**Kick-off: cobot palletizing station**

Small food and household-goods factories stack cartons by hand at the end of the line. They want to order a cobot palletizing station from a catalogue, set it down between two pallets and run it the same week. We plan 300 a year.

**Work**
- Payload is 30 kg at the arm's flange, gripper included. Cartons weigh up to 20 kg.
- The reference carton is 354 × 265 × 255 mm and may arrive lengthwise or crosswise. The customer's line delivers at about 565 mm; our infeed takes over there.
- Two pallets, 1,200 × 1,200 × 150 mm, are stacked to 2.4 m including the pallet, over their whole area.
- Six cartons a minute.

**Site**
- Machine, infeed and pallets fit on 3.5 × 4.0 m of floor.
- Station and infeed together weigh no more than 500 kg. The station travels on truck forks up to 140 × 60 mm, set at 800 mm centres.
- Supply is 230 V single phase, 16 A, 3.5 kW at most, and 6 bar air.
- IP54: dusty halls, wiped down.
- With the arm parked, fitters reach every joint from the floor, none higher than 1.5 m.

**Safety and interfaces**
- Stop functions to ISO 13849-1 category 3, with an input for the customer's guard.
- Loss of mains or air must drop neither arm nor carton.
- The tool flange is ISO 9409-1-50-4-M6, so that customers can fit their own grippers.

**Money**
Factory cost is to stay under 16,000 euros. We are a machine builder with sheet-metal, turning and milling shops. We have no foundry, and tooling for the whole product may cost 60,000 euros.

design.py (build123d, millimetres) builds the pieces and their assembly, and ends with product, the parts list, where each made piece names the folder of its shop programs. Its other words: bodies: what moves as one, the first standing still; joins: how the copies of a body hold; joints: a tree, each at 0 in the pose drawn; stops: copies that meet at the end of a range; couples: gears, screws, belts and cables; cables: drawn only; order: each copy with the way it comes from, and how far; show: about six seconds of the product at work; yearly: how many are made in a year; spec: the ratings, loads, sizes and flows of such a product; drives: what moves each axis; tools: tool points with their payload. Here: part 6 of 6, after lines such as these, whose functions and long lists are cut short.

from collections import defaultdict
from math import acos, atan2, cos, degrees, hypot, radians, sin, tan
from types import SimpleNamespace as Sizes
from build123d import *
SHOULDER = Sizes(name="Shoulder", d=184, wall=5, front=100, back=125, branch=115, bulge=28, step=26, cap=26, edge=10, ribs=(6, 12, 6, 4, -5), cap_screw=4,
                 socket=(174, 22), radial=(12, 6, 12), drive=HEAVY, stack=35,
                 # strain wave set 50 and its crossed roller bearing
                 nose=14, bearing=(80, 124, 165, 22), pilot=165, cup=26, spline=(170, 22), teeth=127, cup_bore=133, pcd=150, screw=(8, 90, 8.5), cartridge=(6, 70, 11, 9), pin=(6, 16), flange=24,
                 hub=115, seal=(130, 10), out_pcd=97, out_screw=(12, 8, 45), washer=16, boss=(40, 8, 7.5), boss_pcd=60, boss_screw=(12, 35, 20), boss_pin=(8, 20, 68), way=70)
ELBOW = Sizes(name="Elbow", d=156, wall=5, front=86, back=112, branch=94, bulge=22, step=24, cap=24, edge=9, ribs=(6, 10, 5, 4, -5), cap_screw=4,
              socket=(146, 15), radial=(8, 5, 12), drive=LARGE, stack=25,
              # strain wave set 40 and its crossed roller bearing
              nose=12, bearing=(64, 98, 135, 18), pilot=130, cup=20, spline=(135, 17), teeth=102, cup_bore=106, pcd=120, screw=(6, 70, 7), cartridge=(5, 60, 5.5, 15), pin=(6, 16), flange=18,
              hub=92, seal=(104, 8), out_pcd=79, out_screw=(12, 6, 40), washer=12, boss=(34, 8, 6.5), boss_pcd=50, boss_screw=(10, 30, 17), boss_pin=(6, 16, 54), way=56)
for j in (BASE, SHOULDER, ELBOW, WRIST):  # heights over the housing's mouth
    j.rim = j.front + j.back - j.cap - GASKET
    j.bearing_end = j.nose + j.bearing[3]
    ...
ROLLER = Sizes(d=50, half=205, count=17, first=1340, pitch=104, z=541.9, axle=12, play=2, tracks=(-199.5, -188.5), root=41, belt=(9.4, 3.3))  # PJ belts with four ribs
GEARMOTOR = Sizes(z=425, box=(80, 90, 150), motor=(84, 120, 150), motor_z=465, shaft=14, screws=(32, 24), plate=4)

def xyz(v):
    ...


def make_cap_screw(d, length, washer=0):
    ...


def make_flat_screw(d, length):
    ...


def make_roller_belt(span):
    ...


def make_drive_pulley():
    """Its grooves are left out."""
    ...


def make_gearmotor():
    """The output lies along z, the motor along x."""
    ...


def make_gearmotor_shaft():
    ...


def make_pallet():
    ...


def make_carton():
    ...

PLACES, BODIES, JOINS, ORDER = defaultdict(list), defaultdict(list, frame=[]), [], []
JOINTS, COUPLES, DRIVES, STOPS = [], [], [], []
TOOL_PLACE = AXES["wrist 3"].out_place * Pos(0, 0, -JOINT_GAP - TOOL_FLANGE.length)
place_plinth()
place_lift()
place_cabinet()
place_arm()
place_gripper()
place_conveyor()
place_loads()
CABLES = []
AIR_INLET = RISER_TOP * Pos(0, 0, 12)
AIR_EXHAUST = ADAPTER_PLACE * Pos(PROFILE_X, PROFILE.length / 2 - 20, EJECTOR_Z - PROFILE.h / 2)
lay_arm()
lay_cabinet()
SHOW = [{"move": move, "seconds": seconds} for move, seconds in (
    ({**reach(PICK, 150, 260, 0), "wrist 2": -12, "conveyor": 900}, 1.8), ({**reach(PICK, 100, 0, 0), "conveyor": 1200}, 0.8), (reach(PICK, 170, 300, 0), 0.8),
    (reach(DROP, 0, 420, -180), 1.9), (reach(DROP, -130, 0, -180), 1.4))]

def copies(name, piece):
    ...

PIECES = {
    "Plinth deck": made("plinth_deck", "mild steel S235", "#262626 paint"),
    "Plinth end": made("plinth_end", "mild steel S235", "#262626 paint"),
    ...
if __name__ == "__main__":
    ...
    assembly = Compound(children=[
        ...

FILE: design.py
        *copies("Drive belt", make_roller_belt(ROLLER.z - GEARMOTOR.z)),  # Drive belt
        *copies("Drive pulley", make_drive_pulley()),  # Drive pulley
        *copies("Gearmotor", make_gearmotor()),  # Gearmotor
        *copies("Gearmotor shaft", make_gearmotor_shaft()),  # Gearmotor shaft
        *copies("Pallet", make_pallet()),  # Pallet
        *copies("Carton", make_carton()),  # Carton
        *copies("Screw M3x10", make_cap_screw(3, 10)),  # Screw M3x10
        *copies("Screw M3x12", make_cap_screw(3, 12)),  # Screw M3x12
        *copies("Screw M3x14", make_cap_screw(3, 14)),  # Screw M3x14
        *copies("Screw M4x6", make_cap_screw(4, 6)),  # Screw M4x6
        *copies("Screw M4x8", make_cap_screw(4, 8)),  # Screw M4x8
        *copies("Screw M4x10", make_cap_screw(4, 10)),  # Screw M4x10
        *copies("Screw M4x12", make_cap_screw(4, 12)),  # Screw M4x12
        *copies("Screw M4x16", make_cap_screw(4, 16)),  # Screw M4x16
        *copies("Screw M4x25", make_cap_screw(4, 25)),  # Screw M4x25
        *copies("Screw M4x40", make_cap_screw(4, 40)),  # Screw M4x40
        *copies("Screw M4x45", make_cap_screw(4, 45)),  # Screw M4x45
        *copies("Screw M4x50", make_cap_screw(4, 50)),  # Screw M4x50
        *copies("Screw M5x16", make_cap_screw(5, 16)),  # Screw M5x16
        *copies("Screw M5x60", make_cap_screw(5, 60)),  # Screw M5x60
        *copies("Screw M6x10", make_cap_screw(6, 10)),  # Screw M6x10
        *copies("Screw M6x12", make_cap_screw(6, 12)),  # Screw M6x12
        *copies("Screw M6x16", make_cap_screw(6, 16)),  # Screw M6x16
        *copies("Screw M6x18", make_cap_screw(6, 18)),  # Screw M6x18
        *copies("Screw M6x20", make_cap_screw(6, 20)),  # Screw M6x20
        *copies("Screw M6x25", make_cap_screw(6, 25)),  # Screw M6x25
        *copies("Screw M6x70", make_cap_screw(6, 70)),  # Screw M6x70
        *copies("Screw M8x30", make_cap_screw(8, 30)),  # Screw M8x30
        *copies("Screw M8x90", make_cap_screw(8, 90)),  # Screw M8x90
        *copies("Screw M10x30", make_cap_screw(10, 30)),  # Screw M10x30
        *copies("Screw M12x35", make_cap_screw(12, 35)),  # Screw M12x35
        *copies("High-tensile screw M6x25", make_cap_screw(6, 25)),  # High-tensile screw M6x25
        *copies("High-tensile screw M6x70", make_cap_screw(6, 70)),  # High-tensile screw M6x70
        *copies("High-tensile screw M10x30", make_cap_screw(10, 30)),  # High-tensile screw M10x30
        *copies("High-tensile screw M12x35", make_cap_screw(12, 35)),  # High-tensile screw M12x35
        *copies("High-tensile washer screw M6x40", make_cap_screw(*ELBOW.out_screw[1:], ELBOW.washer)),  # High-tensile washer screw M6x40
        *copies("High-tensile washer screw M8x45", make_cap_screw(*SHOULDER.out_screw[1:], SHOULDER.washer)),  # High-tensile washer screw M8x45
        *copies("Flat screw M4x8", make_flat_screw(4, 8)),  # Flat screw M4x8
        *copies("Flat screw M4x10", make_flat_screw(4, 10)),  # Flat screw M4x10
        *copies("Flat screw M4x12", make_flat_screw(4, 12)),  # Flat screw M4x12
        *copies("Flat screw M4x16", make_flat_screw(4, 16)),  # Flat screw M4x16
        *copies("Flat screw M4x25", make_flat_screw(4, 25)),  # Flat screw M4x25
        *copies("Flat screw M5x12", make_flat_screw(5, 12)),  # Flat screw M5x12
        *copies("Flat screw M5x16", make_flat_screw(5, 16)),  # Flat screw M5x16
        *copies("Flat screw M6x12", make_flat_screw(6, 12)),  # Flat screw M6x12
        *copies("Flat screw M6x16", make_flat_screw(6, 16)),  # Flat screw M6x16
    ])

product = {
    "name": "Cobot palletizing station, 30 kg, with lifting column",
    "yearly": 300,
    "pieces": PIECES,
    "bodies": dict(BODIES),
    # Spigots are put in with flange sealant, all screws with thread locker, and the cabinet's foot is set in sealant; the joins don't list these
    "joins": JOINS,
    # Each range is all that its axis can do; the controller also keeps the links and the gripper clear of each other and of the column
    "joints": JOINTS,
    "stops": STOPS,
    "couples": COUPLES,
    "drives": DRIVES,
    "tools": [{"on": "Tool flange-1", "at": xyz(TOOL_PLACE.position), "payload_kg": 30}],
    # 230 V 16 A: mains gland, isolator, breaker, filter, terminals; from there to the 24 V and the 48 V supply and, through the contactor, to the lift drive and the conveyor's inverter.
    #   Earth: from the terminals to the cabinet's stud, by straps to the door, the mast and from the plinth to the conveyor, and by a core of each mains lead.
    # 48 V 62 A, drive power: arm supply, 63 A DC breaker, two DC contactors in series, braking resistor; the orange pair goes through the energy chain and the base plug, and from board to board:
    #   10 mm2 PTFE on 92 A plugs to the elbow, whose board has a 20 A fuse, and 2.5 mm2 on 25 A plugs beyond. The controller caps the sum of the axes at 2.5 kW.
    #   Each board drives its own motor (black lead; rated and for 2 s: base 46 and 94 A, shoulder 59 and 84, elbow 32 and 56, on plugs that bear 92 A for good; wrists 9 and 20, on 34 A plugs),
    #   switches its brake (24 V by PWM), and reads its two encoders (grey leads). The last one also reads the carton sensor and both vacuum switches, and pulses the ejectors' valves.
    # 48 V 2 A twice, never cut by the contactors: fuse terminal, safety controller, and four cores of the green lead to all six boards. LOGIC keeps processors, encoders and gripper alive;
    #   STO, which the safety controller switches, alone lets the gate drivers have their supply; BRAKE (two cores), which it also switches, alone feeds the brakes.
    # 24 V 10 A: control supply; controller, screen, safety controller, I/O module, the lift drive's logic and both fans.
    # EtherCAT (green): one port of the controller to the safety controller and the six boards, into each at J4 and out at J5, the other to the I/O module and then the lift drive.
    #   The lift drive feeds the servo and its brake (orange) and reads its encoder (green).
    # I/O module (grey): red and green button, two light sensors at the pallets, two lift sensors, the conveyor's light sensor and the pressure switch in; two lamps and the inverter's start out.
    # Safety controller (grey), category 3: stop button and guard on two channels, the yellow reset button, the selector and the contactors' mirror contacts in. A stop is told to the controller, which
    #   brakes the axes; after 0.5 s it opens both DC contactors, the contactor, the STO of arm, lift drive and inverter, the arm's BRAKE line and the brake on the ball screw.
    #   With the selector turned and the yellow button held it feeds BRAKE alone, so that the joint chosen on the screen can be moved by hand with no drive power.
    # Air, 6 bar, set to 5.5: coupling, regulator, one blue hose through the base plug and all centre tubes to the two ejectors, which get 4 bar. Their valves keep their state without current,
    #   their non-return valves keep the vacuum without air, and the arm lifts only when both vacuum switches are closed.
    "cables": CABLES,
    "order": ORDER,
    "show": SHOW,
    "spec": {"grams": 425000, "volts": 230, "watts": 3500, "ip": 54, "mates": [["Tool flange-1", "PCD 50"]],
             "flows": [{"of": "air", "bar": 4, "in": xyz(AIR_INLET.position), "out": xyz(AIR_EXHAUST.position), "bore": 2.5}]},
}
